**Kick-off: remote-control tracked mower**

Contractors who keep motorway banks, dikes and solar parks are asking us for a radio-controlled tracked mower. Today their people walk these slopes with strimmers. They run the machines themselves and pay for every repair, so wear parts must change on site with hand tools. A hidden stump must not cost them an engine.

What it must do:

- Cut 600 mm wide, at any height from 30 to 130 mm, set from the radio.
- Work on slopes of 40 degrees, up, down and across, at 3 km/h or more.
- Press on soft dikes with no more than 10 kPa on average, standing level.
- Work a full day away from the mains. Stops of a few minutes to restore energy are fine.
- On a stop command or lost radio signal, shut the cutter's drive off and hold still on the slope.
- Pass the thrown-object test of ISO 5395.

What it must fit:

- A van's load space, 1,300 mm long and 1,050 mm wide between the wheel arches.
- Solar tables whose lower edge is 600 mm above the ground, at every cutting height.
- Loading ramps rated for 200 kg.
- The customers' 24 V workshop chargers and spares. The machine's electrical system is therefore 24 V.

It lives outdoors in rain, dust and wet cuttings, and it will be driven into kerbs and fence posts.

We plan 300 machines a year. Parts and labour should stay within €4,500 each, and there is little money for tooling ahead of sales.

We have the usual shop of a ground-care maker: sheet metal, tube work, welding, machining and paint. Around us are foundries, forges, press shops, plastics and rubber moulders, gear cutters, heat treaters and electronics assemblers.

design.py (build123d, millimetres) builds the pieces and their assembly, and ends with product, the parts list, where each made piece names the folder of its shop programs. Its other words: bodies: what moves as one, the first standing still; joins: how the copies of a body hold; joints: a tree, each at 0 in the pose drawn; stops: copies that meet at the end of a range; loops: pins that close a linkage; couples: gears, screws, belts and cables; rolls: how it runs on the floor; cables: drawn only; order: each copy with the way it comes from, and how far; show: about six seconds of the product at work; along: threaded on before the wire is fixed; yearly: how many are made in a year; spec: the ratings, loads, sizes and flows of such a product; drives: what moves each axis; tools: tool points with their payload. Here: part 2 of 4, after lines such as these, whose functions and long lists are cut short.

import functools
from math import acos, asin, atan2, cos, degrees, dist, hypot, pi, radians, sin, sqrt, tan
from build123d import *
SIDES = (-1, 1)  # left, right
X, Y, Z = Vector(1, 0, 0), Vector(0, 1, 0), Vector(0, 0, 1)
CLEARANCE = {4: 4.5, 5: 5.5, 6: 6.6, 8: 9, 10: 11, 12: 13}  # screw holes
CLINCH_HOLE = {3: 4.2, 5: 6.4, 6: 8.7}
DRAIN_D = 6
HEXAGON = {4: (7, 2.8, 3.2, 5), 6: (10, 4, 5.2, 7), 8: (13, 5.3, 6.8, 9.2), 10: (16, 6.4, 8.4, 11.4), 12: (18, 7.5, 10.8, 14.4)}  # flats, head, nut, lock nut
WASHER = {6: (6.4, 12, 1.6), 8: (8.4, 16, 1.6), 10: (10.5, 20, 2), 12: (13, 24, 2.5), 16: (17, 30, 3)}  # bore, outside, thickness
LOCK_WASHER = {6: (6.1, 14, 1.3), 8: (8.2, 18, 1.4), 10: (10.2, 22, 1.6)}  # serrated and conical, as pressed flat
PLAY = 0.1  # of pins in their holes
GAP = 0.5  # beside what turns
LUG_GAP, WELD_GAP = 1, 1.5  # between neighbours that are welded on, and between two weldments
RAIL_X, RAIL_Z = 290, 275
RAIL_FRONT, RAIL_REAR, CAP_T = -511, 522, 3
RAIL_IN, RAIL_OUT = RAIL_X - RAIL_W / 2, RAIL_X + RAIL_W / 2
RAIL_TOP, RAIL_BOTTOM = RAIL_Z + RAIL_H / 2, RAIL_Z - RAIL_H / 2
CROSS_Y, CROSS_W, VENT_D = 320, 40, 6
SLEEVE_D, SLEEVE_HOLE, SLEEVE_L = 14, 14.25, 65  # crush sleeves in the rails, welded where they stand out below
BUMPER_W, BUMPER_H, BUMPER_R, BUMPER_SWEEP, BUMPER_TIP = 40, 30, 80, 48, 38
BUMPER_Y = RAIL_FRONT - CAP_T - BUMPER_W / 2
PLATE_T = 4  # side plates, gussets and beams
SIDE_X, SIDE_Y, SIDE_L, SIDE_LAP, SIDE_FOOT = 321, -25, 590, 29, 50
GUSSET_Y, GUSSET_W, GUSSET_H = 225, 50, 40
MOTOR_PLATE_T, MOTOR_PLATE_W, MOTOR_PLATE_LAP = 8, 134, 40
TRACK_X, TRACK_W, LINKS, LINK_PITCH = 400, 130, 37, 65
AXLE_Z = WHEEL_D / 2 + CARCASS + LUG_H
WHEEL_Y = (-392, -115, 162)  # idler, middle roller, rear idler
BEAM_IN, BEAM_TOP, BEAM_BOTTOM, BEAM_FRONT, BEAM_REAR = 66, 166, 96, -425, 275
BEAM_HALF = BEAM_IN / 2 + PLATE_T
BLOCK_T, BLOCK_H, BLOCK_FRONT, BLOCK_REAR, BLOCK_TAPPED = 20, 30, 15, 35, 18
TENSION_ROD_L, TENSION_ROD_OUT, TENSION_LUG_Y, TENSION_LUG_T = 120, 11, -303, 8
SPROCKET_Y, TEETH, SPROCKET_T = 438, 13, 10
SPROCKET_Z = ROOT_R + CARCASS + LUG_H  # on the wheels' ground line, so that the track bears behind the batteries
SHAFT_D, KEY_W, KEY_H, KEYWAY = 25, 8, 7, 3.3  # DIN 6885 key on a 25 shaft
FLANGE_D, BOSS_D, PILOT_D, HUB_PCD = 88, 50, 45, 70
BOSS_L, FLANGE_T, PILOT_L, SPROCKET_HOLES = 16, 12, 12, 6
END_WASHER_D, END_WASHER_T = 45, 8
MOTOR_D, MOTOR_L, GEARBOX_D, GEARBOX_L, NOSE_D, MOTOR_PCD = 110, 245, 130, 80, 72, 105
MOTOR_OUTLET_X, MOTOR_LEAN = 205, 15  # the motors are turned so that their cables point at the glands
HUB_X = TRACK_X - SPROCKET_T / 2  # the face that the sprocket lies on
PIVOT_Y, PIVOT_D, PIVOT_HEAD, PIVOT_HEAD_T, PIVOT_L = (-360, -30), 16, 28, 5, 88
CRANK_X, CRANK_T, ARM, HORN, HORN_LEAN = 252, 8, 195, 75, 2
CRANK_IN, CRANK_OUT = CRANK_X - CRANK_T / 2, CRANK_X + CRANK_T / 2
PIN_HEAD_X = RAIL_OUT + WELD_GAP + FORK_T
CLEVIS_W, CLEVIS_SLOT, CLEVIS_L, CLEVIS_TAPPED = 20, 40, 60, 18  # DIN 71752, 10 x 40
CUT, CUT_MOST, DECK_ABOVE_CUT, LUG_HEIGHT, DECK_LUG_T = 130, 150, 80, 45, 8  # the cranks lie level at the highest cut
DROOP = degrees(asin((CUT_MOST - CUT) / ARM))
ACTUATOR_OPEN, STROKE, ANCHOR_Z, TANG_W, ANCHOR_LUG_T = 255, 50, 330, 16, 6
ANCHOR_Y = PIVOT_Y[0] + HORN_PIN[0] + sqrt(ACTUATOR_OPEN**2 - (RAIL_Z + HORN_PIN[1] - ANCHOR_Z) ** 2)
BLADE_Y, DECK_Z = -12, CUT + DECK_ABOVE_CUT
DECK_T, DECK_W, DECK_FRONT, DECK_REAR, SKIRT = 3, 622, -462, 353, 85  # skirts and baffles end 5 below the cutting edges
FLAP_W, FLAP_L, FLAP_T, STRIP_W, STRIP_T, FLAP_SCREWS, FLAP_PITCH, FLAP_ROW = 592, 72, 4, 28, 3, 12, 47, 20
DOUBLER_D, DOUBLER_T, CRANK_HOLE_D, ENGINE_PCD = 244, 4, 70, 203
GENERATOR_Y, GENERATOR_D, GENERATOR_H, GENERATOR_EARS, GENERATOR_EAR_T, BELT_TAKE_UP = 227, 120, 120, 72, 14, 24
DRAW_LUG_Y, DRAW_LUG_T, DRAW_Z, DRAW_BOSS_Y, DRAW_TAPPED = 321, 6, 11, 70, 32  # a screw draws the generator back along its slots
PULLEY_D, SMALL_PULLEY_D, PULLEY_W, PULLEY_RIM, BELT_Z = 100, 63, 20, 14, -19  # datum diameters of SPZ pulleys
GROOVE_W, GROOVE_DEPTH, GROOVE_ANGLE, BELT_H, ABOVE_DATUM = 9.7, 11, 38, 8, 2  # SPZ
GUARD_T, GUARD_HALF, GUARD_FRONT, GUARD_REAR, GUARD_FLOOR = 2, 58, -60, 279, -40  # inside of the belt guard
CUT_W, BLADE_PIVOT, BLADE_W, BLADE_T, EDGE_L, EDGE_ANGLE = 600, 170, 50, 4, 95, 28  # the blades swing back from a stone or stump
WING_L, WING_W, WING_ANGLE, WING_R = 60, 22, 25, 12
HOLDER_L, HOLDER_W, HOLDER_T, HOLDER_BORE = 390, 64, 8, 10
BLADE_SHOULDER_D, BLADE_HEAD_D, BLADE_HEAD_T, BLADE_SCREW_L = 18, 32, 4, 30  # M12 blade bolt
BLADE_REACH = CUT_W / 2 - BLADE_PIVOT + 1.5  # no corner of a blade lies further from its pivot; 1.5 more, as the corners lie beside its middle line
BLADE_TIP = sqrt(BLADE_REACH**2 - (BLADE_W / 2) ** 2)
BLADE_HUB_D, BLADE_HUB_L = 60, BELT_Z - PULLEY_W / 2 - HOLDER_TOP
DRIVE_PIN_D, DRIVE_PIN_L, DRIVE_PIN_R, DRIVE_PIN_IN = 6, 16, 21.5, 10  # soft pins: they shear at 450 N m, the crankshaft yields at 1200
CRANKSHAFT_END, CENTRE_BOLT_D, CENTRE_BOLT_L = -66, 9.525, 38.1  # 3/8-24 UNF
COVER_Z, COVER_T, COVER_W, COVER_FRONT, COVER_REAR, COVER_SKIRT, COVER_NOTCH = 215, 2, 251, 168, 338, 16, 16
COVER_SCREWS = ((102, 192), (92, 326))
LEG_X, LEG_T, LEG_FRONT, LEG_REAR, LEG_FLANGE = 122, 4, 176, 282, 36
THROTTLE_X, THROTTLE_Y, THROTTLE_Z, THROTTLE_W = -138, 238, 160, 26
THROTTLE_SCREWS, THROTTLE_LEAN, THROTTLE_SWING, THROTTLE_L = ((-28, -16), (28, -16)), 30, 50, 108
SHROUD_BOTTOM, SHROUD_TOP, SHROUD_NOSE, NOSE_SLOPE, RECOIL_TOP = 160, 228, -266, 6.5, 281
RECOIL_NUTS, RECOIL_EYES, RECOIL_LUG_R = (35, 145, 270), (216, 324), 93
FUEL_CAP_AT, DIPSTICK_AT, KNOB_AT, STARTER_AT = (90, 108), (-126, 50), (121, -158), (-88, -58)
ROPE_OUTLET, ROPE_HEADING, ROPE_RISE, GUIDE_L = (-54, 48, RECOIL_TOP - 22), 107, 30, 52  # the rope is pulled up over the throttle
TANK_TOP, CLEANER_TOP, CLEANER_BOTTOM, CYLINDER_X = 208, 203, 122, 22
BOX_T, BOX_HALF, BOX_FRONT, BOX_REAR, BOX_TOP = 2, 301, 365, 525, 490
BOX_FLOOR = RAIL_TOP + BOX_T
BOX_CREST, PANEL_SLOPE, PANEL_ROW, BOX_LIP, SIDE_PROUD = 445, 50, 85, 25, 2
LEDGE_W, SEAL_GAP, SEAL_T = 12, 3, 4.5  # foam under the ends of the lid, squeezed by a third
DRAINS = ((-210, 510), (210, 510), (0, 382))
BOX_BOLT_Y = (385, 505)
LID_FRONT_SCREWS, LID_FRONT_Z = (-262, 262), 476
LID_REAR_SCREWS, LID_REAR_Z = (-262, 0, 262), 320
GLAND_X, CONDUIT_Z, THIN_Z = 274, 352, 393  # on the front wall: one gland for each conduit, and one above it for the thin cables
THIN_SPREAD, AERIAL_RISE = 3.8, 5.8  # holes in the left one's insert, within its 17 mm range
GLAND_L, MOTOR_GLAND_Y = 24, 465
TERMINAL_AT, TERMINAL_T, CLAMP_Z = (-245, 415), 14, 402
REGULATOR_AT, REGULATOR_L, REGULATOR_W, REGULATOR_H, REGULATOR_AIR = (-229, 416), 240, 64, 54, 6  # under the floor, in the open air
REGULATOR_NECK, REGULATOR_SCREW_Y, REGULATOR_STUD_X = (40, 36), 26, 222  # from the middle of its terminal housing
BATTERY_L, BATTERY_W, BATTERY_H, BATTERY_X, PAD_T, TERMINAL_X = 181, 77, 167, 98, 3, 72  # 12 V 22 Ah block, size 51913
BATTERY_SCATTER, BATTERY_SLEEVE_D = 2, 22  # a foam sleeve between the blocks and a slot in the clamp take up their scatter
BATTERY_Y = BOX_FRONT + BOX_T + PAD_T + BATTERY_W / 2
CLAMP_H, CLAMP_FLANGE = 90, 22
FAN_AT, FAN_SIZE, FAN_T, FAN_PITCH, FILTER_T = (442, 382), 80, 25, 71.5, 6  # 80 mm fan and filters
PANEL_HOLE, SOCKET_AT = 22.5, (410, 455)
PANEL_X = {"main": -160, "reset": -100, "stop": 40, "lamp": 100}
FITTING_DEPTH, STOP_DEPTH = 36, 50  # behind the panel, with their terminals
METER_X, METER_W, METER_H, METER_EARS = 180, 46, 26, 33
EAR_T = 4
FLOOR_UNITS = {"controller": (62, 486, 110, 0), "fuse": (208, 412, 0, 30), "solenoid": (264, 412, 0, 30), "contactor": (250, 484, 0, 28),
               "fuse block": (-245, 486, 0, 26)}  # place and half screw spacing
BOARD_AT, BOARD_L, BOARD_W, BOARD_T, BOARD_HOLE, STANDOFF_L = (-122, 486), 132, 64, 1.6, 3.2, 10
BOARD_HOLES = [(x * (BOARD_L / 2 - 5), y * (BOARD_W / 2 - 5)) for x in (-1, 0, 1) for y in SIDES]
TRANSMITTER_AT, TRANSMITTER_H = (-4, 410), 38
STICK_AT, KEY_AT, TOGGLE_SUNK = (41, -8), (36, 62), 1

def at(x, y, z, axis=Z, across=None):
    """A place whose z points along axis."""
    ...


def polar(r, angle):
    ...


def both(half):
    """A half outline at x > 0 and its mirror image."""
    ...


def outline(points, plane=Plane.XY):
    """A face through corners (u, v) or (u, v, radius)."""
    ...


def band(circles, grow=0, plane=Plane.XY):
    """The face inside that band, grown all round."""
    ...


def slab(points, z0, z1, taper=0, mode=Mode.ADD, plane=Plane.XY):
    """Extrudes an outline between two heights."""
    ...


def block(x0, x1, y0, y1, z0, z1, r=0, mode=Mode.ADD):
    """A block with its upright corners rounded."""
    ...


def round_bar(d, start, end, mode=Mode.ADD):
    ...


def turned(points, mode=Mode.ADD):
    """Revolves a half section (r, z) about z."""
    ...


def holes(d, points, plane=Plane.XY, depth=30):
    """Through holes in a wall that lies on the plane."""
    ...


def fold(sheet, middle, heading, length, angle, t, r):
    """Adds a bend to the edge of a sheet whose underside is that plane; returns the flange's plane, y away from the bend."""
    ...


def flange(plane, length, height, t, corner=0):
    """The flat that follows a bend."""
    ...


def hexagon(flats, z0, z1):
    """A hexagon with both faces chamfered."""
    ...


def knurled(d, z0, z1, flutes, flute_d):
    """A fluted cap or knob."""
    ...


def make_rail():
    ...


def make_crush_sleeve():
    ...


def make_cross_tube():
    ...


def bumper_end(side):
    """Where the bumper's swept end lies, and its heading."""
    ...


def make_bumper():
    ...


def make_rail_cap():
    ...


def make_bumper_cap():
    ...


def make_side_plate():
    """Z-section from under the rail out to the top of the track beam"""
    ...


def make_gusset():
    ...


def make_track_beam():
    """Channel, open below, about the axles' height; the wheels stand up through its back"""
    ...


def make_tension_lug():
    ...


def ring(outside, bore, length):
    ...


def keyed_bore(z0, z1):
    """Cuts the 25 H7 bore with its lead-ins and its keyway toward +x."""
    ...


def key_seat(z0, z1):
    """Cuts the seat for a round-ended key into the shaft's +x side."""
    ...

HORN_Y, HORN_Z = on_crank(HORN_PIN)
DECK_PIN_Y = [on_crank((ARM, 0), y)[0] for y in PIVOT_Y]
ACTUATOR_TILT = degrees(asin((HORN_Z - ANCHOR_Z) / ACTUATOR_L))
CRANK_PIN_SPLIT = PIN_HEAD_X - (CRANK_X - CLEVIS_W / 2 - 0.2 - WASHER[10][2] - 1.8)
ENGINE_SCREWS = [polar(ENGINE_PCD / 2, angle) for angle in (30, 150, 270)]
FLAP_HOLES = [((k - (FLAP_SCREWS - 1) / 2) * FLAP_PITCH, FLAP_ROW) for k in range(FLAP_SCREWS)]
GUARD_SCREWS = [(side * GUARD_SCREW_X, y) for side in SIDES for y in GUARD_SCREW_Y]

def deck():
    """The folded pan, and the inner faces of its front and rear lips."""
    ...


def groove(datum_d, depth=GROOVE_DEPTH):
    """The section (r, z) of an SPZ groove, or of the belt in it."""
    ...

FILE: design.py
def make_engine_pulley():
    top, half, rim, boss = PULLEY_D / 2 + ABOVE_DATUM, PULLEY_W / 2, PULLEY_RIM / 2, BOSS_D / 2
    with BuildPart() as part:
        turned([(0, -half), (boss, -half), (boss, -rim), (top, -rim), *groove(PULLEY_D), (top, rim), (boss, rim), (boss, half), (0, half)])
        keyed_bore(-half, half)
    return part.part


def make_belt():
    pulleys = [(0, 0, PULLEY_D / 2), (0, GENERATOR_Y, SMALL_PULLEY_D / 2)]
    with BuildPart() as part:
        sweep(outline(groove(PULLEY_D, BELT_H), Plane(x_dir=-Y, z_dir=-X, origin=(0, 0, 0))), band(pulleys).face().outer_wire())
    return part.part


DRIVE_PINS = [(0, side * DRIVE_PIN_R) for side in SIDES]
BLADE_PIVOTS = [(side * BLADE_PIVOT, 0) for side in SIDES]


def make_blade_hub():
    """The holder lies on z = 0"""
    r, end = BLADE_HUB_D / 2, -BLADE_HUB_L
    with BuildPart() as part:
        turned([(0, end), (r - 1, end), (r, end + 1), (r, -1), (r - 1, 0), (0, 0)])
        keyed_bore(end, 0)
        holes(DRIVE_PIN_D, DRIVE_PINS, depth=DRIVE_PIN_IN + 2)
    return part.part


def make_blade_holder():
    """The centre bolt passes through it and clamps it to the hub"""
    with BuildPart() as part:
        with BuildSketch():
            RectangleRounded(HOLDER_L, HOLDER_W, 28)
            Circle(FLANGE_D / 2)
        extrude(amount=HOLDER_T)
        holes(HOLDER_BORE, [(0, 0)])
        holes(DRIVE_PIN_D + PLAY, DRIVE_PINS)
        holes(12 + PLAY, BLADE_PIVOTS)
    return part.part


WING_TIP = sqrt(BLADE_REACH**2 - (BLADE_W / 2 + WING_W + 6) ** 2)
EDGE_RUN = BLADE_T / tan(radians(EDGE_ANGLE))


def blade_blank():
    half = BLADE_W / 2
    with BuildPart() as part:
        slab([(-half, -half, half - 1), (BLADE_TIP, -half), (WING_TIP, half), (-half, half, half - 1)], 0, BLADE_T)
        with BuildSketch():  # relief at the wing's root
            with Locations((WING_TIP - WING_L - 6, half)):
                Circle(6)
        extrude(amount=BLADE_T, mode=Mode.SUBTRACT)
        flange(fold(Plane.XY, (WING_TIP - WING_L / 2, half), 90, WING_L, WING_ANGLE, BLADE_T, WING_R), WING_L, WING_W, BLADE_T, 5)
        holes(BLADE_SHOULDER_D + 0.4, [(0, 0)])
    return part.part


def make_blade():
    """About its pivot, as it flies out along +x: the ground edge leads toward -y, the wing trails"""
    with BuildPart() as part:
        add(blade_blank())
        slab([(-BLADE_W / 2, 0), (EDGE_RUN - BLADE_W / 2, BLADE_T), (-BLADE_W / 2, BLADE_T)], BLADE_TIP - EDGE_L, BLADE_REACH,
             mode=Mode.SUBTRACT, plane=Plane.YZ)
    return part.part


def make_blade_screw():
    """Its shoulder is drawn tight against the holder, and leaves the blade free"""
    with BuildPart() as part:
        shank(12, BLADE_SCREW_L)
        turned([(0, -BLADE_T - GAP), (BLADE_SHOULDER_D / 2, -BLADE_T - GAP), (BLADE_SHOULDER_D / 2, 0), (BLADE_HEAD_D / 2, 0),
                (BLADE_HEAD_D / 2, BLADE_HEAD_T, 3), (0, BLADE_HEAD_T)])
        slab([polar(8 / sqrt(3), 60 * k) for k in range(6)], -1, BLADE_HEAD_T, mode=Mode.SUBTRACT)
    return part.part


def make_generator_stator():
    r = GENERATOR_D / 2
    with BuildPart() as part:
        turned([(0, 0), (r, 0), (r, 30), (r - 3, 30), (r - 3, 75), (r, 75), (r, GENERATOR_H - 10, 6), (30, GENERATOR_H - 6),
                (30, GENERATOR_H, 2), (0, GENERATOR_H)])
        extrude(band([(-GENERATOR_EARS, 0, 13), (0, -1, 45), (GENERATOR_EARS, 0, 13), (0, 1, 45)]), GENERATOR_EAR_T)
        block(-10, 10, 40, DRAW_BOSS_Y, 0, 2 * DRAW_Z, 3)
        with Locations((0, 0, GENERATOR_H - 8)), PolarLocations(r - 8, 24):
            Box(26, 5, 26, mode=Mode.SUBTRACT)
        block(-24, 24, 16, 50, GENERATOR_H - 25, GENERATOR_H + 20, 4)  # terminal housing
        ears = [(side * GENERATOR_EARS, 0) for side in SIDES]
        holes(CLEARANCE[8], ears, depth=GENERATOR_EAR_T)
        holes(12, ears, depth=3)  # room for the bolts' square necks
        round_bar(8, (0, DRAW_BOSS_Y - DRAW_TAPPED, DRAW_Z), (0, DRAW_BOSS_Y, DRAW_Z), Mode.SUBTRACT)
        round_bar(17.2, (0, 0, 0), (0, 0, 60), Mode.SUBTRACT)
    return part.part


def make_generator_grille():
    """Cap over the generator's fan."""
    r = GENERATOR_D / 2
    with BuildPart() as part:
        turned([(0, 0), (r - 2, 0), (r - 2, -8), (r, -8), (r, 3, 2), (0, 3)])
        with PolarLocations(42, 20):
            Box(22, 4.5, 6, mode=Mode.SUBTRACT)
        block(-25, 25, 15, r, -8, 3, mode=Mode.SUBTRACT)
    return part.part


def make_generator_rotor():
    top, half = SMALL_PULLEY_D / 2 + ABOVE_DATUM, PULLEY_W / 2 - 2
    with BuildPart() as part:
        turned([(0, BELT_Z - half), (top, BELT_Z - half), *[(r, z + BELT_Z) for r, z in groove(SMALL_PULLEY_D)], (top, BELT_Z + half),
                (8.5, BELT_Z + half), (8.5, 59.9), (0, 59.9)])
        add(hexagon(22, BELT_Z - half - 8, BELT_Z - half))
    return part.part


LEVER_BLADE = [(-5, 0), (5, 0), (5, 64), (-5, 64)]


def make_throttle_housing():
    """About its lever's pivot, which lies along x."""
    half, inner = THROTTLE_W / 2, -LEG_X - THROTTLE_X
    ends = (-THROTTLE_LEAN, THROTTLE_SWING - THROTTLE_LEAN)
    with BuildPart() as part:
        slab([(-56, -30, 5), (46, -30, 5), (46, 30, 30), (-56, 30, 30)], -half, half - 2, plane=Plane.YZ)
        fillet(part.faces().sort_by(Axis.X)[0].edges(), 4)
        round_bar(9, (0, -50, -12), (0, -68, -12))
        for y, z in THROTTLE_SCREWS:
            round_bar(16, (0, y, z), (inner, y, z))
        holes(CLEARANCE[6], THROTTLE_SCREWS, Plane.YZ)
        with BuildSketch(Plane.YZ):
            Circle(12.2)
            for angle in (*ends, *[ends[0] + THROTTLE_SWING * k / 8 for k in range(1, 8)]):
                add(outline(LEVER_BLADE), rotation=angle)
        extrude(amount=1.7, both=True, mode=Mode.SUBTRACT)
    return part.part


def make_throttle_lever():
    with BuildPart() as part:
        round_bar(24, (-1.5, 0, 0), (1.5, 0, 0))
        slab(LEVER_BLADE, -1.5, 1.5, plane=Plane.YZ)
        slab([(-6, 62), (6, 62), (9, THROTTLE_L), (-9, THROTTLE_L)], -6, 6, plane=Plane.XZ)
        add(Plane.YZ.shift_origin((0, 0, THROTTLE_L)) * revolve(outline([(0, -25), (11, -25, 4), (11, 25, 4), (0, 25)], Plane.XZ), Axis.Z,
                                                                mode=Mode.PRIVATE))
    return part.part


# ---------------------------------------------------------------- engine

CLEANER = [(104, -80, 16), (154, -80, 24), (156, -226, 30), (124, -262, 22), (82, -246, 14)]
MUFFLER = [(-135, -138, 12), (-96, -132, 6), (-76, -250), (-76, -288, 6), (-136, -288, 10)]


def make_engine_block():
    """Crankcase, cylinder and head with carburettor."""
    x = CYLINDER_X
    with BuildPart() as part:
        turned([(0, -6), (26, -6), (26, 0), (88, 0), (92, 45), (0, 45)])  # sump
        for place in ENGINE_SCREWS:
            extrude(band([(0, 0, 40), (*place, 13)]), 22)
        block(-80, 88, -95, 72, 45, SHROUD_BOTTOM, 36)  # crankcase
        block(x - 36, x + 36, -220, -90, 48, 128, 10)  # cylinder
        for k in range(11):
            block(x - 52, x + 52, -112 - 10 * k, -109 - 10 * k, 34, 146)
        block(x - 50, x + 46, -262, -218, 34, 146, 8)  # head
        slab([(x - 38, 44, 10), (x + 40, 44, 10), (x + 40, 126, 10), (x - 38, 126, 10)], 262, 270, plane=Plane.XZ)
        with BuildPart(mode=Mode.PRIVATE) as rocker:
            slab([(x - 33, 48, 10), (x + 36, 48, 10), (x + 36, 122, 10), (x - 33, 122, 10)], 268, 320, plane=Plane.XZ)
            fillet(rocker.faces().sort_by(Axis.Y)[0].edges(), 8)
            slab([(x - 34, 76), (x + 37, 104), (x + 37, 112), (x - 34, 84)], 318, 321, mode=Mode.SUBTRACT, plane=Plane.XZ)  # crease
        add(rocker.part)
        for dx in (-35, 38):
            for z in (52, 118):
                round_bar(9, (x + dx, -268, z), (x + dx, -277, z))
        round_bar(30, (x - 40, -238, 100), (-76, -238, 100))  # exhaust port
        block(-72, -58, -284, -244, 70, 132, 3)  # heat shield
        round_bar(12, (x - 45, -250, 70), (x - 66, -278, 70))  # spark plug
        round_bar(32, (x + 40, -238, 102), (112, -238, 102))  # carburettor
        round_bar(44, (94, -248, 52), (94, -248, CLEANER_BOTTOM))
        round_bar(9, (94, -248, 62), (94, -280, 62))
        round_bar(20, (-70, 30, 40), (*DIPSTICK_AT, 120))  # oil filler
        round_bar(20, (*DIPSTICK_AT, 112), (*DIPSTICK_AT, 145))
        add(make_starter_motor(), mode=Mode.SUBTRACT)
        holes(8, ENGINE_SCREWS, depth=22)
        round_bar(32.2, (0, 0, -6), (0, 0, 140), Mode.SUBTRACT)
    return part.part


def make_crankshaft():
    r, end, shoulder = SHAFT_D / 2 - 0.01, CRANKSHAFT_END - DOUBLER_T, BELT_Z + PULLEY_W / 2 - DOUBLER_T
    with BuildPart() as part:
        turned([(0, end), (r - 1, end), (r, end + 1), (r, shoulder), (16, shoulder), (16, 139.9), (0, 139.9)])
        key_seat(end + 4, end + 54)
        round_bar(CENTRE_BOLT_D, (0, 0, end), (0, 0, end + 35), Mode.SUBTRACT)
    return part.part


def make_starter_motor():
    with BuildPart() as part:
        round_bar(56, (*STARTER_AT, 50), (*STARTER_AT, SHROUD_BOTTOM))
        fillet(part.edges().filter_by(GeomType.CIRCLE), 8)
    return part.part


@functools.cache
def make_engine_shroud():
    crease = -90
    nose = Plane((0, crease, SHROUD_TOP), X, (0, -sin(radians(NOSE_SLOPE)), cos(radians(NOSE_SLOPE))))
    with BuildPart() as part:
        slab(both([(72, SHROUD_NOSE, 18), (99, -50, 220), (99, 68, 12)]), SHROUD_BOTTOM, SHROUD_TOP + 5)
        crown = [(SHROUD_NOSE - 10, SHROUD_TOP + (SHROUD_NOSE - 10 - crease) * tan(radians(NOSE_SLOPE))), (crease, SHROUD_TOP, 200),
                 (80, SHROUD_TOP)]
        slab([*crown, (80, SHROUD_TOP + 20), (SHROUD_NOSE - 10, SHROUD_TOP + 20)], -120, 120, mode=Mode.SUBTRACT, plane=Plane.YZ)
        fillet([e for e in part.edges() if e.bounding_box().min.Z > SHROUD_BOTTOM + 30 and (abs(e.center().X) > 30 or abs(e.center().Y - crease) > 30)], 8)
        block(-63, 63, 50, 138, TANK_TOP - 8, SHROUD_TOP, 5)
        slab(both([(37, -155), (62, 8), (50, 8), (0, -112)]), -2, 4, taper=35, plane=nose)  # raised chevrons
        slab([(-46, 6), (0, -76, 6), (46, 6)], -2, 6, taper=40, plane=nose)
        slab([(-15, -118), (0, -148), (15, -118), (0, -124)], 1.5, 6, mode=Mode.SUBTRACT, plane=nose)
        for side in SIDES:
            for k in range(3):
                with BuildSketch(nose.offset(-2)):
                    with Locations((side * (79 - 2 * k), -2 - 15 * k)):
                        SlotOverall(18, 6, rotation=side * 20)
                extrude(amount=3.5)
            slab([(side * 74, -60), (side * 64, -82), (side * 66, -70)], -1.5, 3, mode=Mode.SUBTRACT, plane=nose)
        with BuildSketch(Plane.XY.offset(SHROUD_TOP)):  # seat of the starter
            Circle(94)
            with Locations(*[polar(RECOIL_LUG_R, angle) for angle in RECOIL_NUTS + RECOIL_EYES]):
                Circle(10)
        extrude(amount=12, mode=Mode.SUBTRACT)
        round_bar(186, (0, 0, SHROUD_TOP - 12), (0, 0, SHROUD_TOP))
    return part.part


ROPE = Plane(Pos(ROPE_OUTLET) * Rot(0, 0, ROPE_HEADING - 90) * Rot(ROPE_RISE, 0, 0))  # y along the rope


def make_recoil_starter():
    z0, z1 = SHROUD_TOP, RECOIL_TOP
    with BuildSketch() as sector:
        with GridLocations(1, 7, 1, 10):
            Rectangle(130, 3.8)
        add(outline([(4.5, 0), (70, -47.6), (70, 47.6)]), mode=Mode.INTERSECT)
        Circle(57, mode=Mode.INTERSECT)
        Circle(32, mode=Mode.SUBTRACT)
    with BuildSketch() as windows:
        for r in (85, 80.6, 76.2, 71.8):
            Circle(r)
            Circle(r - 3.2, mode=Mode.SUBTRACT)
        for angle in range(0, 360, 9):
            pillar = min(abs(angle - a) for a in (36, 90, 144, 216, 270, 324)) == 0
            with Locations(Rot(0, 0, angle) * Pos(76, 0)):
                Rectangle(30, 23 if pillar else 2, mode=Mode.SUBTRACT)
    with BuildPart() as part:
        turned([(0, z1), (66, z1, 5), (87, z0 + 4), (92, z0 + 4), (92, z0), (84, z0), (63, z1 - 3), (29, z1 - 3), (29, z1 - 14),
                (54, z1 - 14), (54, z1 - 26), (0, z1 - 26)])
        round_bar(54, (0, 0, z1), (0, 0, z1 + 1))
        extrude(Plane.XY.offset(z1 - 4) * Sketch([Rot(0, 0, 270 + 72 * k) * f for k in range(5) for f in sector.faces() if f.area > 8]), 6,
                mode=Mode.SUBTRACT)
        extrude(Plane.XY.offset(z0 + 6) * windows.sketch, z1 - z0, mode=Mode.SUBTRACT)
        for angle in RECOIL_NUTS + RECOIL_EYES:
            round_bar(17, (*polar(RECOIL_LUG_R, angle), z0), (*polar(RECOIL_LUG_R, angle), z0 + 4))
        holes(7, [polar(RECOIL_LUG_R + 2, angle) for angle in RECOIL_EYES], Plane.XY.offset(z0), 4)
        round_bar(13, ROPE.origin, ROPE.origin + ROPE.y_dir * GUIDE_L)  # rope guide
    return part.part


def make_recoil_nut():
    with BuildPart() as part:
        round_bar(11, (0, 0, 0), (0, 0, 1.5))
        add(hexagon(9, 1.5, 7))
    return part.part


def make_starter_grip():
    with BuildPart() as part:
        slab([(-3, 49, 5), (15, 67, 6), (26, 69, 4), (30, 90, 8), (2, 85, 30), (-35, 61, 6), (-31, 39, 6)], -11, 11, plane=ROPE)
        chamfer(part.faces().filter_by(Axis(ROPE.origin, ROPE.z_dir)).edges(), 3)
        round_bar(13, ROPE.origin, ROPE.origin + ROPE.y_dir * GUIDE_L, Mode.SUBTRACT)
    return part.part


def make_fuel_tank():
    with BuildPart() as part:
        block(-120, 120, 72, 150, 92, TANK_TOP, 24)
        fillet(part.faces().filter_by(Axis.Z).edges(), 12)
        block(-123, 123, 72, 153, 146, 151, 26)  # seam
        round_bar(38, (*FUEL_CAP_AT, TANK_TOP - 15), (*FUEL_CAP_AT, TANK_TOP + 20))
        add(make_engine_shroud(), mode=Mode.SUBTRACT)
    return part.part


def make_fuel_cap():
    with BuildPart() as part:
        add(knurled(52, 0, 25, 8, 10))
        turned([(0, 25), (16, 25), (15, 27), (0, 27)])
        turned([(12, 26), (13.5, 26), (13.5, 27), (12, 27)], Mode.SUBTRACT)
    return part.part


def make_dipstick():
    return knurled(33, 0, 18, 12, 5)


def make_air_cleaner():
    with BuildPart() as part:
        slab(CLEANER, CLEANER_BOTTOM, CLEANER_TOP)
        fillet(part.faces().sort_by(Axis.Z)[-1].edges(), 11)
        with BuildSketch(Plane.XY.offset(CLEANER_BOTTOM + 14)):  # rim of the lid
            add(outline(CLEANER))
            offset(amount=4)
        extrude(amount=10)
        add(make_engine_shroud(), mode=Mode.SUBTRACT)
    return part.part


def make_cleaner_knob():
    with BuildPart() as part:
        add(knurled(31, 0, 18, 8, 9))
        turned([(0, 17), (7.5, 17), (8.5, 18), (0, 18)], Mode.SUBTRACT)
    return part.part


def make_muffler():
    with BuildPart() as part:
        slab(MUFFLER, 56, 154)
        fillet(part.faces().filter_by(Axis.Z).edges(), 5)
        slab([(-288.5, 50), (-125, 50), (-125, 155), (-288.5, 155, 26)], -140, -70, mode=Mode.INTERSECT, plane=Plane.YZ)
        slab([(-128, 74, 4), (-84, 74, 4), (-84, 112, 4), (-128, 112, 4)], 286, 306, plane=Plane.XZ)  # outlet hood
        slab([(-124, 74), (-88, 74), (-88, 108), (-124, 108)], 290, 306, mode=Mode.SUBTRACT, plane=Plane.XZ)
    return part.part


def make_governor_plate():
    with BuildPart() as part:
        block(88, 91, -58, 34, 70, 136)
        slab([(91, 20), (138, 20, 2), (138, 36, 2), (91, 36)], 133, 136)
        slab([(91, -28), (112, -28), (132, -6, 6), (118, 14, 6), (91, 14)], 133, 136)
        slab([(91, -58), (112, -58, 3), (116, -36, 3), (91, -36)], 118, 121)
        round_bar(8, (128, 28, 136), (128, 28, 142))
        holes(3.5, [(123, -6)], Plane.XY.offset(135))
    return part.part


# ---------------------------------------------------------------- rear box, about the rails' top at y = 0

BOX_H = BOX_TOP - RAIL_TOP
FLOOR_SCREWS = [(x + side * dx, y + side * dy) for x, y, dx, dy in FLOOR_UNITS.values() for side in SIDES]
FAN_SCREWS = [(FAN_AT[0] + u * FAN_PITCH / 2, FAN_AT[1] + v * FAN_PITCH / 2) for u in SIDES for v in SIDES]
REGULATOR_SCREWS = [(REGULATOR_AT[0], REGULATOR_AT[1] + side * REGULATOR_SCREW_Y) for side in SIDES]
REGULATOR_STUD = (REGULATOR_AT[0] + REGULATOR_STUD_X, REGULATOR_AT[1])
PANEL_L = (BOX_REAR - BOX_T - BOX_CREST) / cos(radians(PANEL_SLOPE))


def low(points):
    """Heights above the floor, as heights above the rails."""
    return [(u, z - RAIL_TOP) for u, z in points]


def make_box_body():
    """Floor, front wall and rear lip."""
    t, front, rear = BOX_T, Plane.XZ.offset(-BOX_FRONT), Plane.XZ.offset(-BOX_REAR)
    with BuildPart() as part:
        block(-BOX_HALF, BOX_HALF, BOX_FRONT + 2 * t, BOX_REAR - 2 * t, 0, t)
        flange(fold(Plane.XY, (0, BOX_FRONT + 2 * t), -90, 2 * BOX_HALF, 90, t, t), 2 * BOX_HALF, BOX_H - 4 * t, t)
        flange(fold(Plane.XY, (0, BOX_REAR - 2 * t), 90, 2 * BOX_HALF, 90, t, t), 2 * BOX_HALF, BOX_LIP, t)
        holes(CLEARANCE[8], [(side * RAIL_X, y) for side in SIDES for y in BOX_BOLT_Y], depth=t)
        holes(20.5, [(side * MOTOR_OUTLET_X, MOTOR_GLAND_Y) for side in SIDES], depth=t)
        holes(CLINCH_HOLE[5], FLOOR_SCREWS, depth=t)
        holes(CLINCH_HOLE[3], [(BOARD_AT[0] + x, BOARD_AT[1] + y) for x, y in BOARD_HOLES], depth=t)
        holes(DRAIN_D, DRAINS, depth=t)
        with BuildSketch():  # the regulator's terminals stand up through this window
            with Locations(REGULATOR_AT):
                RectangleRounded(REGULATOR_NECK[0] + 1, REGULATOR_NECK[1] + 1, 4)
        extrude(amount=t, mode=Mode.SUBTRACT)
        holes(CLEARANCE[5], REGULATOR_SCREWS, depth=t)
        holes(6, [REGULATOR_STUD], depth=t)
        holes(32.5, low([(side * GLAND_X, CONDUIT_Z) for side in SIDES]), front, t)
        holes(25.5, low([(-GLAND_X, THIN_Z)]), front, t)
        holes(16.5, low([(GLAND_X, THIN_Z)]), front, t)
        holes(CLEARANCE[6], low([TERMINAL_AT, (0, CLAMP_Z)]), front, t)
        holes(CLINCH_HOLE[5], low([(x, LID_FRONT_Z) for x in LID_FRONT_SCREWS]), front, t)
        holes(CLINCH_HOLE[5], low([(x, LID_REAR_Z) for x in LID_REAR_SCREWS]), rear, t)
    return part.part


@functools.cache
def box_lid():
    """The lid, and the inner face of its sloping switch panel."""
    t, top, width = BOX_T, Plane.XY.offset(BOX_H - BOX_T), 2 * (BOX_HALF - LUG_GAP)
    with BuildPart() as part:
        block(-width / 2, width / 2, BOX_FRONT + t, BOX_CREST, BOX_H - t, BOX_H)
        flange(fold(top, (0, BOX_FRONT + t), -90, width, -90, t, t), width, BOX_LIP - 2 * t, t)
        panel = fold(top, (0, BOX_CREST), 90, width, -PANEL_SLOPE, t, t)
        flange(panel, width, PANEL_L, t)
        back = fold(panel, (0, PANEL_L), 90, width, PANEL_SLOPE - 90, t, t)
        flange(back, width, back.origin.Z - 3, t)
        holes(PANEL_HOLE, [(x, PANEL_ROW) for x in PANEL_X.values()], panel, t)
        holes(CLINCH_HOLE[5], [(METER_X + side * METER_EARS, PANEL_ROW) for side in SIDES], panel, t)
        with BuildSketch(panel):
            with Locations((METER_X, PANEL_ROW)):
                RectangleRounded(METER_W + 0.6, METER_H + 0.6, 1)
        extrude(amount=t, mode=Mode.SUBTRACT)
        holes(CLEARANCE[5], low([(x, LID_FRONT_Z) for x in LID_FRONT_SCREWS]), Plane.XZ.offset(-BOX_FRONT), t)
        holes(CLEARANCE[6], low([(x, LID_REAR_Z) for x in LID_REAR_SCREWS]), Plane.XZ.offset(-BOX_REAR), t)  # wide, for the error of three bends
    return part.part, panel


def make_box_lid():
    return box_lid()[0]


def under_lid(r, t):
    """A strip that follows the lid from the front wall to the rear lip, with bends of inside radius r"""
    inset = BOX_T + SEAL_GAP
    first, second = (inset * tan(radians(angle / 2)) for angle in (PANEL_SLOPE, 90 - PANEL_SLOPE))
    top = Plane.XY.offset(BOX_H - inset - 2 * BOX_T + r)
    with BuildPart() as part:
        slab([(x * LEDGE_W / 2, y) for x, y in ((-1, BOX_FRONT + BOX_T), (1, BOX_FRONT + BOX_T), (1, BOX_CREST - first), (-1, BOX_CREST - first))],
             0, t, plane=top)
        slope = fold(top, (0, BOX_CREST - first), 90, LEDGE_W, -PANEL_SLOPE, t, r)
        flange(slope, LEDGE_W, PANEL_L - first - second, t)
        back = fold(slope, (0, PANEL_L - first - second), 90, LEDGE_W, PANEL_SLOPE - 90, t, r)
        flange(back, LEDGE_W, back.origin.Z - 2 * BOX_T - BOX_LIP, t)
    return part.part


def make_lid_ledge():
    return under_lid(BOX_T, BOX_T)


def make_lid_seal():
    """At its free thickness."""
    return under_lid(2 * BOX_T, SEAL_T)


def box_side(socket):
    proud = BOX_T + SIDE_PROUD
    front, rear, top, crest = BOX_FRONT - BOX_T, BOX_REAR + proud, BOX_H + SIDE_PROUD, BOX_CREST + proud
    with BuildSketch() as vent:
        for r in (36, 27, 18):
            Circle(r)
            Circle(r - 5, mode=Mode.SUBTRACT)
        with PolarLocations(0, 2, 45, 180):
            Rectangle(FAN_SIZE, 6, mode=Mode.SUBTRACT)
    with BuildPart() as part:
        with BuildSketch(Plane.YZ):
            add(outline([(front, 0), (rear, 0), (rear, top - (rear - crest) * tan(radians(PANEL_SLOPE)), 5), (crest, top, 5),
                         (front, top, 4)]))
            with Locations(*low([FAN_AT])):
                add(vent.sketch, mode=Mode.SUBTRACT)
        extrude(amount=BOX_T / 2, both=True)
        if socket:
            holes(PANEL_HOLE, low([SOCKET_AT]), Plane.YZ)
        holes(CLEARANCE[4], low(FAN_SCREWS), Plane.YZ)
    return part.part


def make_left_box_side():
    return box_side(False)


def make_right_box_side():
    return box_side(True)


def make_battery_clamp():
    """Lies on both batteries' backs, about its screw; it hooks over their tops and round their ends"""
    t, back = BOX_T, Plane.XZ.offset(-BOX_T)
    half, top = BATTERY_X + BATTERY_L / 2 + GAP - t, BOX_FLOOR + BATTERY_H - CLAMP_Z - t
    with BuildPart() as part:
        slab(both([(half, top - CLAMP_H), (half, top - 10), (half - 10, top - 10, 3), (half - 10, top)]), 0, t, plane=back)
        flange(fold(back, (0, top), 90, 2 * half - 20, 90, t, t), 2 * half - 20, CLAMP_FLANGE, t, 4)
        for side in SIDES:
            flange(fold(back, (side * half, top - 5 - CLAMP_H / 2), 90 - side * 90, CLAMP_H - 10, 90, t, t), CLAMP_H - 10, CLAMP_FLANGE,
                   t, 4)
        with BuildSketch(back):
            SlotCenterToCenter(2 * BATTERY_SCATTER + 2, CLEARANCE[6], rotation=90)
        extrude(amount=t, mode=Mode.SUBTRACT)
    return part.part


# Batteries, board, power units, fan and panel fittings


def make_battery_pad():
    with BuildPart() as part:
        slab([(x * (BATTERY_X + BATTERY_L / 2), z, 4) for x, z in ((-1, -75), (1, -75), (1, 50), (-1, 50))], 0, -PAD_T, plane=Plane.XZ)
        holes(CLEARANCE[6], [(0, 0)], Plane.XZ)
    return part.part


def make_control_board():
    with BuildPart() as part:
        block(-BOARD_L / 2, BOARD_L / 2, -BOARD_W / 2, BOARD_W / 2, 0, BOARD_T)
        holes(BOARD_HOLE, BOARD_HOLES)
    return part.part


def make_battery():
    half, front = BATTERY_L / 2, -BATTERY_W / 2
    with BuildPart() as part:
        block(-half, half, front, -front, 0, BATTERY_H, 4)
        chamfer(part.faces().sort_by(Axis.Z)[-1].edges(), 2)
        for side in SIDES:
            block(side * (TERMINAL_X - 14), side * half, front, front + 32, BATTERY_H - 16, BATTERY_H, mode=Mode.SUBTRACT)
            block(side * TERMINAL_X - 6, side * TERMINAL_X + 6, front + 10, front + 22, BATTERY_H - 16, BATTERY_H - 2)
    return part.part


def ears(unit, width):
    """The foot of a unit that two M5 screws hold to the box's floor."""
    _, _, dx, dy = FLOOR_UNITS[unit]
    with BuildPart() as part:
        with BuildSketch():
            RectangleRounded(2 * (dx + dy) + 13, width, 5, rotation=90 if dy else 0)
        extrude(amount=EAR_T)
        holes(CLEARANCE[5], [(side * dx, side * dy) for side in SIDES])
    return part.part


def make_drive_controller():
    with BuildPart() as part:
        add(ears("controller", 60))
        block(-100, 100, -30, 30, 0, 40, 3)
        with Locations((0, 0, 40)), GridLocations(1, 8, 1, 7):
            Box(120, 4, 16, mode=Mode.SUBTRACT)
        for x in (-85, 85):
            block(x - 10, x + 10, -26, 26, 40, 52, 2)  # terminal blocks
    return part.part


def make_fuse_holder():
    with BuildPart() as part:
        add(ears("fuse", 22))
        block(-11, 11, -22, 22, 0, 26, 3)
        for side in SIDES:
            round_bar(8, (0, side * 15, 26), (0, side * 15, 34))
    return part.part


def make_fuse_block():
    with BuildPart() as part:
        add(ears("fuse block", 30))
        block(-15, 15, -19, 19, 0, 22, 3)
        round_bar(8, (0, -12, 22), (0, -12, 30))  # feed stud
        for side in SIDES:
            block(side * 7 - 2.5, side * 7 + 2.5, -4, 15, 22, 30)  # blade fuses
    return part.part


def make_starter_solenoid():
    with BuildPart() as part:
        add(ears("solenoid", 24))
        round_bar(42, (0, 0, 0), (0, 0, 38))
        block(-20, 20, -20, 20, 38, 52, 5)
        for side in SIDES:
            round_bar(8, (0, side * 12, 52), (0, side * 12, 64))
    return part.part


def make_contactor():
    with BuildPart() as part:
        add(ears("contactor", 30))
        block(-25, 25, -21, 21, 0, 50, 5)
        for side in SIDES:
            round_bar(8, (0, side * 11, 50), (0, side * 11, 60))
    return part.part

def make_regulator():
    """About its terminal housing; its gasket face is z = 0, and its fins hang fore and aft."""
    half, top, (w, depth) = REGULATOR_W / 2, -REGULATOR_AIR, REGULATOR_NECK
    end = REGULATOR_L - half
    with BuildPart() as part:
        block(-half, end, -half, half, top - REGULATOR_H, top, 2)
        with Locations(((end - half) / 2, 0, top - REGULATOR_H)), GridLocations(9, 1, 26, 1):
            Box(6.5, REGULATOR_W, 2 * (REGULATOR_H - 10), mode=Mode.SUBTRACT)
        block(-half, half, -half, half, top, 0, 2)
        block(-w / 2, w / 2, -depth / 2, depth / 2, 0, 18, 4)
        block(end - 4, REGULATOR_STUD_X + 12, -14, 14, top - 2, 0, 3)  # foot
        holes(CLEARANCE[6], [(REGULATOR_STUD_X, 0)], depth=10)
        holes(5, [(0, side * REGULATOR_SCREW_Y) for side in SIDES], depth=12)
    return part.part


def make_terminal_block():
    with BuildPart() as part:
        block(-10, 10, -22, 22, 0, TERMINAL_T, 2)
        holes(CLEARANCE[6], [(0, 0)])
    return part.part


def make_vent_filter():
    """The frame and its grid; the foam mat behind the grid is left out"""
    half = FAN_SIZE / 2
    with BuildPart() as part:
        block(-half, half, -half, half, 0, FILTER_T, 4)
        holes(76, [(0, 0)])
        with Locations((0, 0, FILTER_T - 1)), PolarLocations(0, 2, 0, 180), GridLocations(1, 18, 1, 3):
            Box(FAN_SIZE - 2, 1.5, 2)
        holes(CLEARANCE[4], [(u * FAN_PITCH / 2, v * FAN_PITCH / 2) for u in SIDES for v in SIDES])
    return part.part


def make_cable_tie():
    """Round two thin cables that lie side by side along z."""
    with BuildPart() as part:
        with BuildSketch():
            SlotOverall(14.6, 8.2)
            with Locations((0, 5)):
                Rectangle(5, 4)
            SlotOverall(12.6, 6.2, mode=Mode.SUBTRACT)
        extrude(amount=1.8, both=True)
    return part.part


def make_ignition_plug():
    """Both halves, mated: one pole for the stop wire, one for the engine's earth."""
    with BuildPart() as part:
        turned([(3.1, -16), (4.2, -16), (4.8, -12), (4.8, 2), (4, 2), (4, 16), (3.1, 16)])
    return part.part


def make_receiver():
    with BuildPart() as part:
        block(-13, 13, -20, 20, 0, 14, 2)
    return part.part


def make_fan():
    half = FAN_SIZE / 2
    with BuildPart() as part:
        block(-half, half, -half, half, 0, FAN_T, 4)
        holes(76, [(0, 0)])
        round_bar(30, (0, 0, 0), (0, 0, FAN_T - 3))
        with Locations((0, 0, 1.5)), PolarLocations(26, 4):
            Box(26, 3, 3)
        with Locations((0, 0, 13)), PolarLocations(25, 7):
            Box(23, 20, 1.5, rotation=(40, 0, 0))
        holes(CLEARANCE[4], [(u * FAN_PITCH / 2, v * FAN_PITCH / 2) for u in SIDES for v in SIDES])
    return part.part


def panel_part(head, depth=FITTING_DEPTH, body=18):
    """A 22 mm panel fitting with that head: the panel's face is z = 0."""
    with BuildPart() as part:
        turned([(0, -depth), (body / 2, -depth), (body / 2, -16), (11, -16), (11, 0), *head])
    return part.part


def make_push_button():
    return panel_part([(13, 0), (12, 2), (9, 2), (9, 3.5, 1), (0, 3.5)])


def make_lamp():
    return panel_part([(14, 0), (14, 2), (11, 6, 4), (0, 6)])


def make_stop_button():
    return panel_part([(15, 0), (15, 12), (10, 12), (10, 18), (20, 18), (20, 27, 6), (0, 30)], STOP_DEPTH, 21)


def make_charging_socket():
    return panel_part([(14, 0), (14, 2), (10, 2), (10, 7), (8, 7), (8, -4), (0, -4)])


def make_battery_meter():
    with BuildPart() as part:
        block(-METER_EARS - 7, METER_EARS + 7, -17, 17, 0, EAR_T, 3)
        block(-METER_W / 2, METER_W / 2, -METER_H / 2, METER_H / 2, -20, 0, 1)
        block(-18, 18, -8, 8, EAR_T - 1, EAR_T, 1, Mode.SUBTRACT)
        holes(CLEARANCE[5], [(side * METER_EARS, 0) for side in SIDES])
    return part.part


def make_gland(d, flats, length, *bores):
    """With its sealing insert; bores: diameter and place."""
    with BuildPart() as part:
        turned([(0, -8), (d / 2, -8), (d / 2, 0), (flats / 2 - 1.5, 0), (flats / 2 - 1.5, 6), (flats * 0.55, 6), (flats * 0.55, length, 5),
                (0, length)])
        add(hexagon(flats, 0, 3.5))
        for bore, place in bores:
            holes(bore, [place], depth=length)
    return part.part


def make_thin_nut(d, flats, height):
    with BuildPart() as part:
        add(hexagon(flats, 0, height))
        holes(d, [(0, 0)])
    return part.part


# ---------------------------------------------------------------- transmitter, lying on its back with its handle toward -y


def corner_toggle(side):
    return at(side * 62, -76, 22, (side * 0.6, -0.8, 0.25))


@functools.cache
def make_transmitter_case():
    h = TRANSMITTER_H
    with BuildPart() as part:
        slab(both([(0, -99), (66, -80, 14), (69, 20, 200), (62, 84, 24), (0, 86)]), 0, h)
        slab([(-101, 0, 6), (88, 0, 8), (88, h, 6), (-60, h, 30), (-101, h - 20, 6)], -80, 80, mode=Mode.INTERSECT, plane=Plane.YZ)
        slab(both([(70, 0, 12), (70, h, 12)]), -110, 110, mode=Mode.INTERSECT, plane=Plane.XZ)
        with BuildPart(mode=Mode.PRIVATE) as aerial:
            slab(both([(22, -104), (29, -92), (25, -64)]), 6, h)
            fillet(aerial.edges(), 3)
        add(aerial.part)
        for side in SIDES:
            with Locations((side * STICK_AT[0], STICK_AT[1], h)):
                Cone(25, 22, 6)
                Cylinder(21, 12, mode=Mode.SUBTRACT)
            for k in range(4):  # grip grooves
                block(side * 47, side * 72, 30 + 11 * k, 32 + 11 * k, h - 1.5, h, mode=Mode.SUBTRACT)
            seat = Plane(corner_toggle(side))
            round_bar(12, seat.origin, seat.origin - seat.z_dir * 10)
            round_bar(12, seat.origin, seat.origin + seat.z_dir * 10, Mode.SUBTRACT)
        round_bar(9, (0, 14, h), (0, 14, h + 4))  # strap eye
        slab(both([(14, -88, 3), (16, -76, 3)]), h - 1, h, mode=Mode.SUBTRACT)  # recess in the aerial's housing
        for side in SIDES:  # recesses round the toggles
            slab([(side * 26, -51, 2), (side * 58, -48, 3), (side * 58, -39, 3), (side * 32, -36, 2)], h - TOGGLE_SUNK, h, mode=Mode.SUBTRACT)
    return part.part


def make_transmitter_gimbal():
    with BuildPart() as part:
        turned([(0, -6), (21, -6), (21, 3), (18, 3), (14, -3), (8, -3), (6, 4), (2, 5), (2, 16), (4, 16), (4, 28), (0, 28)])
    return part.part


def make_transmitter_display():
    with BuildPart() as part:
        block(-27, 27, -18, 18, 0, 1, 2)
    return part.part


def make_transmitter_key():
    with BuildPart() as part:
        turned([(0, 0), (4.5, 0), (4.5, 2.5, 1), (0, 2.5)])
    return part.part


def make_transmitter_plate():
    with BuildPart() as part:
        slab(both([(13, -40, 3), (13, -4, 4), (8, 4, 2)]), 0, 1.5)
        for side in SIDES:
            round_bar(9, (side * 8, -44, 0), (side * 8, -44, 12))  # dials
    return part.part


def make_transmitter_toggle():
    with BuildPart() as part:
        turned([(0, 0), (4.5, 0), (4.5, 3), (1.5, 3), (2.2, 17), (0, 17)])
    return part.part


def make_transmitter_handle():
    with BuildPart() as part:
        with BuildLine() as path:
            FilletPolyline((-39, -80, 14), (-39, -128, 14), (39, -128, 14), (39, -80, 14), radius=9)
        sweep(round_face(5, Plane((-39, -80, 14), X, -Y)), path.wire())
        add(make_transmitter_case(), mode=Mode.SUBTRACT)
    return part.part


def round_face(d, plane):
    with BuildSketch(plane) as sketch:
        Circle(d / 2)
    return sketch.sketch


# ---------------------------------------------------------------- standard parts


def shank(d, length):
    turned([(0, -length), (d / 2 - 0.6, -length), (d / 2, 0.6 - length), (d / 2, 0), (0, 0)])


def make_bolt(d, length, size=None):
    flats, head = size or HEXAGON[d][:2]
    with BuildPart() as part:
        shank(d, length)
        add(hexagon(flats, 0, head))
    return part.part


def make_screw(d, length, head, height, dome):
    """Cap, button or pan head screw with its recess."""
    with BuildPart() as part:
        shank(d, length)
        turned([(0, 0), (head / 2, 0), (head / 2, height, dome), (0, height)])
        slab([polar(d * 0.36, 60 * k) for k in range(6)], height * 0.4, height, mode=Mode.SUBTRACT)
    return part.part


def make_coach_bolt(d, length):
    with BuildPart() as part:
        shank(d, length)
        turned([(0, 0), (1.25 * d, 0), (1.25 * d, 0.55 * d, 4), (0, 0.55 * d)])
        block(-d / 2 - 0.2, d / 2 + 0.2, -d / 2 - 0.2, d / 2 + 0.2, -5, 0, 0.5)
    return part.part


def make_stud(d, length):
    with BuildPart() as part:
        turned([(0, 0), (d / 2, 0), (d / 2, length - 0.6), (d / 2 - 0.6, length), (0, length)])
    return part.part


def make_dowel(d, length):
    r = d / 2
    with BuildPart() as part:
        turned([(0, 0), (r - 0.6, 0), (r, 0.6), (r, length - 0.6), (r - 0.6, length), (0, length)])
    return part.part


def make_nut(d, lock=True):
    flats, _, height, overall = HEXAGON[d]
    with BuildPart() as part:
        add(hexagon(flats, 0, height))
        if lock:
            turned([(0, height), (flats * 0.47, height), (flats * 0.4, overall), (0, overall)])
        holes(d, [(0, 0)])
    return part.part


def make_washer(d):
    bore, outside, t = WASHER[d]
    return ring(outside, bore, t)


def make_lock_washer(d):
    bore, outside, t = LOCK_WASHER[d]
    return ring(outside, bore, t)


def make_clinch_nut(d, outside, height):
    with BuildPart() as part:
        turned([(d / 2, -0.9), (CLINCH_HOLE[d] / 2, -0.9), (CLINCH_HOLE[d] / 2, 0), (outside / 2, 0), (outside / 2, height),
                (d / 2, height)])
    return part.part


def make_threaded_rod(d, length):
    with BuildPart() as part:
        shank(d, length)
    return part.part


def make_split_pin(d, through):
    """Along x through a pin of that diameter, its legs opened."""
    r, end = (d - 0.4) / 2, through / 2
    with BuildPart() as part:
        round_bar(2 * r, (-end - 1.5, 0, 0), (end + 1.2, 0, 0))
        with Locations((end + 2.6 * r, 0, 0)):
            Torus(2 * r, r * 0.6)
        for side in SIDES:
            round_bar(r, (-end - 0.5, 0, 0), (-end - 8, side * 6, 0))
    return part.part


# ---------------------------------------------------------------- places


def outward(side, x, y, z):
    """A place on that side whose z points out of the machine."""
    return at(side * x, y, z, X * side)


def facing(side, x, y, z):
    """A place whose x points to that side."""
    return at(x, y, z, Z, X * side)


def up(place, height):
    return place * Pos(0, 0, height)


def under(place, depth):
    """Turned over, so far below the place."""
    return place * Pos(0, 0, -depth) * Rot(180, 0, 0)


def on_front_wall(x, z):
    return at(x, BOX_FRONT, z, -Y)


def on_panel(x):
    return at(*(PANEL_CENTRE + X * x), PANEL_NORMAL)


WHEELS = [(side * TRACK_X, y, AXLE_Z) for side in SIDES for y in WHEEL_Y]
HUB_ENDS = [at(*wheel, X * end) for wheel in WHEELS for end in SIDES]
IDLER_BOLTS = [outward(side, TRACK_X + BEAM_HALF + BLOCK_T, WHEEL_Y[0], AXLE_Z) for side in SIDES]
AXLE_HEADS = [outward(side, TRACK_X + BEAM_HALF, y, AXLE_Z) for side in SIDES for y in WHEEL_Y[1:]]
AXLE_TAILS = [under(head, 2 * BEAM_HALF) for head in AXLE_HEADS]
TENSION_X = [side * TRACK_X + end * (BEAM_HALF + TENSION_ROD_OUT) for side in SIDES for end in SIDES]
MOTORS = [outward(side, RAIL_OUT, SPROCKET_Y, SPROCKET_Z) for side in SIDES]
OUTLET_WAY = Vector(0, sin(radians(MOTOR_LEAN)), cos(radians(MOTOR_LEAN)))
MOTOR_CASES = [at(side * RAIL_OUT, SPROCKET_Y, SPROCKET_Z, X * side, OUTLET_WAY) for side in SIDES]
MOTOR_SCREWS = [case * Pos(*polar(MOTOR_PCD / 2, 45 + 90 * k), MOTOR_PLATE_T) for case in MOTOR_CASES for k in range(4)]
SPROCKETS = [outward(side, HUB_X, SPROCKET_Y, SPROCKET_Z) for side in SIDES]
SPROCKET_SCREWS = [seat * Pos(*polar(HUB_PCD / 2, 360 * k / SPROCKET_HOLES), SPROCKET_T) for seat in SPROCKETS for k in range(SPROCKET_HOLES)]
SHAFT_SCREWS = [up(seat, PILOT_L + END_WASHER_T) for seat in SPROCKETS]
HANG = Rot(-DROOP, 0, 0)
CRANKS = [(side, y) for side in SIDES for y in PIVOT_Y]
REAR_HORN_Y = HORN_Y + PIVOT_Y[1] - PIVOT_Y[0]
ROD_ENDS = ((1, HORN_Y), (-1, REAR_HORN_Y))
CRANK_PINS = [outward(side, PIN_HEAD_X, HORN_Y, HORN_Z) for side in SIDES]
CLEVIS_PINS = [outward(side, CRANK_X + CLEVIS_W / 2 + 0.2, REAR_HORN_Y, HORN_Z) for side in SIDES]
ANCHOR_PINS = [at(side * (RAIL_X + TANG_W / 2 + LUG_GAP + ANCHOR_LUG_T + 0.2), ANCHOR_Y, ANCHOR_Z, X * side, Z) for side in SIDES]
DECK_PINS = [at(side * (CRANK_IN - WELD_GAP - DECK_LUG_T - 0.2), y, DECK_Z + LUG_HEIGHT, X * -side) for side in SIDES for y in DECK_PIN_Y]
CLEVIS_SPLIT = CLEVIS_W + WASHER[10][2] + 2.2
ANCHOR_SPLIT = TANG_W + 2 * (LUG_GAP + ANCHOR_LUG_T) + WASHER[10][2] + 2.2
DECK_SPLIT = CRANK_T + WELD_GAP + DECK_LUG_T + WASHER[12][2] + 2.2
TEN_SPLITS = [up(pin, -depth) for pins, depth in ((CRANK_PINS, CRANK_PIN_SPLIT), (CLEVIS_PINS, CLEVIS_SPLIT), (ANCHOR_PINS, ANCHOR_SPLIT))
              for pin in pins]
ACTUATORS = [Pos(side * RAIL_X, ANCHOR_Y, ANCHOR_Z) * Rot(-ACTUATOR_TILT, 0, 0) for side in SIDES]
DECK = Pos(0, BLADE_Y, DECK_Z)
ENGINE = up(DECK, DOUBLER_T)
GENERATOR = DECK * Pos(0, GENERATOR_Y, 0)
THROTTLE = DECK * Pos(THROTTLE_X, THROTTLE_Y, THROTTLE_Z)
THROTTLE_NUTS = [THROTTLE * at(LEG_T - LEG_X - THROTTLE_X, y, z, X) for y, z in THROTTLE_SCREWS]
THROTTLE_HEADS = [THROTTLE * at(-THROTTLE_W / 2, y, z, -X) for y, z in THROTTLE_SCREWS]
DECK_LUGS = [[Pos(side * (CRANK_IN - WELD_GAP - DECK_LUG_T / 2), y, DECK_Z + LUG_HEIGHT) for side in SIDES] for y in DECK_PIN_Y]
ENGINE_HEADS = [under(DECK * Pos(*hole, 0), DECK_T) for hole in ENGINE_SCREWS]
GENERATOR_FEET = [GENERATOR * Pos(side * GENERATOR_EARS, 0, 0) for side in SIDES]
GENERATOR_SEATS = [*[up(foot, GENERATOR_EAR_T) for foot in GENERATOR_FEET], DECK * at(0, DRAW_LUG_Y + DRAW_LUG_T / 2, DRAW_Z, Y)]
GUARD_HEADS = [under(DECK * Pos(*hole, 0), DECK_T + GUARD_T) for hole in GUARD_SCREWS]
BLADES = [up(DECK, -DECK_ABOVE_CUT) * Rot(0, 0, angle) * Pos(BLADE_PIVOT, 0, 0) for angle in (0, 180)]
COVER_HOLES = [DECK * Pos(side * x, y, COVER_Z) for side in SIDES for x, y in COVER_SCREWS]
BOX = Pos(0, 0, RAIL_TOP)
BOX_BOLTS = [Pos(side * RAIL_X, y, BOX_FLOOR) for side in SIDES for y in BOX_BOLT_Y]
BOARD = Pos(*BOARD_AT, RAIL_TOP + STANDOFF_L)
LID_SCREWS = [*[up(on_front_wall(x, LID_FRONT_Z), BOX_T) for x in LID_FRONT_SCREWS],
              *[at(x, BOX_REAR + BOX_T, LID_REAR_Z, Y) for x in LID_REAR_SCREWS]]
CORNER_GLANDS = [on_front_wall(side * GLAND_X, CONDUIT_Z) for side in SIDES]
LEAD_GLANDS = [on_front_wall(side * GLAND_X, THIN_Z) for side in SIDES]
THIN_BORES = [*[(6.4, (side * THIN_SPREAD, 0)) for side in SIDES], (2.4, (0, AERIAL_RISE))]
LEDGES = [BOX * Pos(side * (BOX_HALF - LEDGE_W / 2), 0, 0) for side in SIDES]
CLAMP_SEAT = at(0, BATTERY_Y + BATTERY_W / 2 + BOX_T, CLAMP_Z, Y)
MOTOR_GLANDS = [at(side * MOTOR_OUTLET_X, MOTOR_GLAND_Y, RAIL_TOP, -Z) for side in SIDES]
SOCKET = outward(1, BOX_HALF + BOX_T, *SOCKET_AT)
TRANSMITTER = Pos(*TRANSMITTER_AT, BOX_TOP)
FACE = up(TRANSMITTER, TRANSMITTER_H)
PANEL_NORMAL = Vector(0, sin(radians(PANEL_SLOPE)), cos(radians(PANEL_SLOPE)))
PANEL_DOWN = X.cross(PANEL_NORMAL) * -1
PANEL_CENTRE = Vector(0, BOX_CREST, BOX_TOP - 2 * BOX_T) + PANEL_NORMAL * 2 * BOX_T + PANEL_DOWN * PANEL_ROW
METER_HOLES = [on_panel(METER_X + side * METER_EARS) for side in SIDES]
CLINCH_NUTS = [*[under(screw, 2 * BOX_T) for screw in LID_SCREWS], *[at(*hole, RAIL_TOP, -Z) for hole in FLOOR_SCREWS],
               *[under(hole, BOX_T) for hole in METER_HOLES]]
BUTTON_SCREWS = [*LID_SCREWS, *[Pos(*hole, BOX_FLOOR + EAR_T) for hole in FLOOR_SCREWS], *[up(hole, EAR_T) for hole in METER_HOLES],
                 *[Pos(*hole, BOX_FLOOR) for hole in REGULATOR_SCREWS]]

if __name__ == "__main__":
    LIPS = [DECK * lip.location for lip in deck()[1]]
    FLAP_GRIP = DECK_T + FLAP_T + STRIP_T
    FLAP_HEADS = [*[under(LIPS[0] * Pos(x, y, 0), 0) for x, y in FLAP_HOLES],  # the front row has its nuts outside
                  *[LIPS[1] * Pos(x, y, FLAP_GRIP) for x, y in FLAP_HOLES]]

    def each(piece, places):
        return [place * piece for place in places]

    def on_lock_washers(d, places):
        return [up(place, LOCK_WASHER[d][2]) for place in places]

    assembly = Compound(children=[
        *each(make_rail(), [Pos(side * RAIL_X, 0, RAIL_Z) for side in SIDES]),  # Rail
        *each(make_crush_sleeve(), [up(bolt, -BOX_T - SLEEVE_L) for bolt in BOX_BOLTS]),  # Crush sleeve
        Pos(0, CROSS_Y, RAIL_TOP - CROSS_W / 2) * make_cross_tube(),  # Cross tube-1
        *each(make_rail_cap(), [at(side * RAIL_X, y, RAIL_Z, way) for y, way in ((RAIL_FRONT, -Y), (RAIL_REAR, Y)) for side in SIDES]),  # Rail cap
        Pos(0, BUMPER_Y, RAIL_TOP - BUMPER_H / 2) * make_bumper(),  # Bumper-1
        *each(make_bumper_cap(), [Pos(0, BUMPER_Y, RAIL_TOP - BUMPER_H / 2) * at(*end, way, Z) for end, way in map(bumper_end, SIDES)]),  # Bumper cap
        *each(make_side_plate(), [facing(side, side * SIDE_X, SIDE_Y, BEAM_TOP) for side in SIDES]),  # Side plate
        *each(make_gusset(), [facing(side, side * (SIDE_X + PLATE_T), SIDE_Y + end * GUSSET_Y, BEAM_TOP + PLATE_T) for side in SIDES for end in SIDES]),  # Gusset
        *each(make_track_beam(), [Pos(side * TRACK_X, 0, AXLE_Z) for side in SIDES]),  # Track beam
        *each(make_tension_lug(), [facing(end, side * TRACK_X + end * BEAM_HALF, TENSION_LUG_Y, AXLE_Z) for side in SIDES for end in SIDES]),  # Tension lug
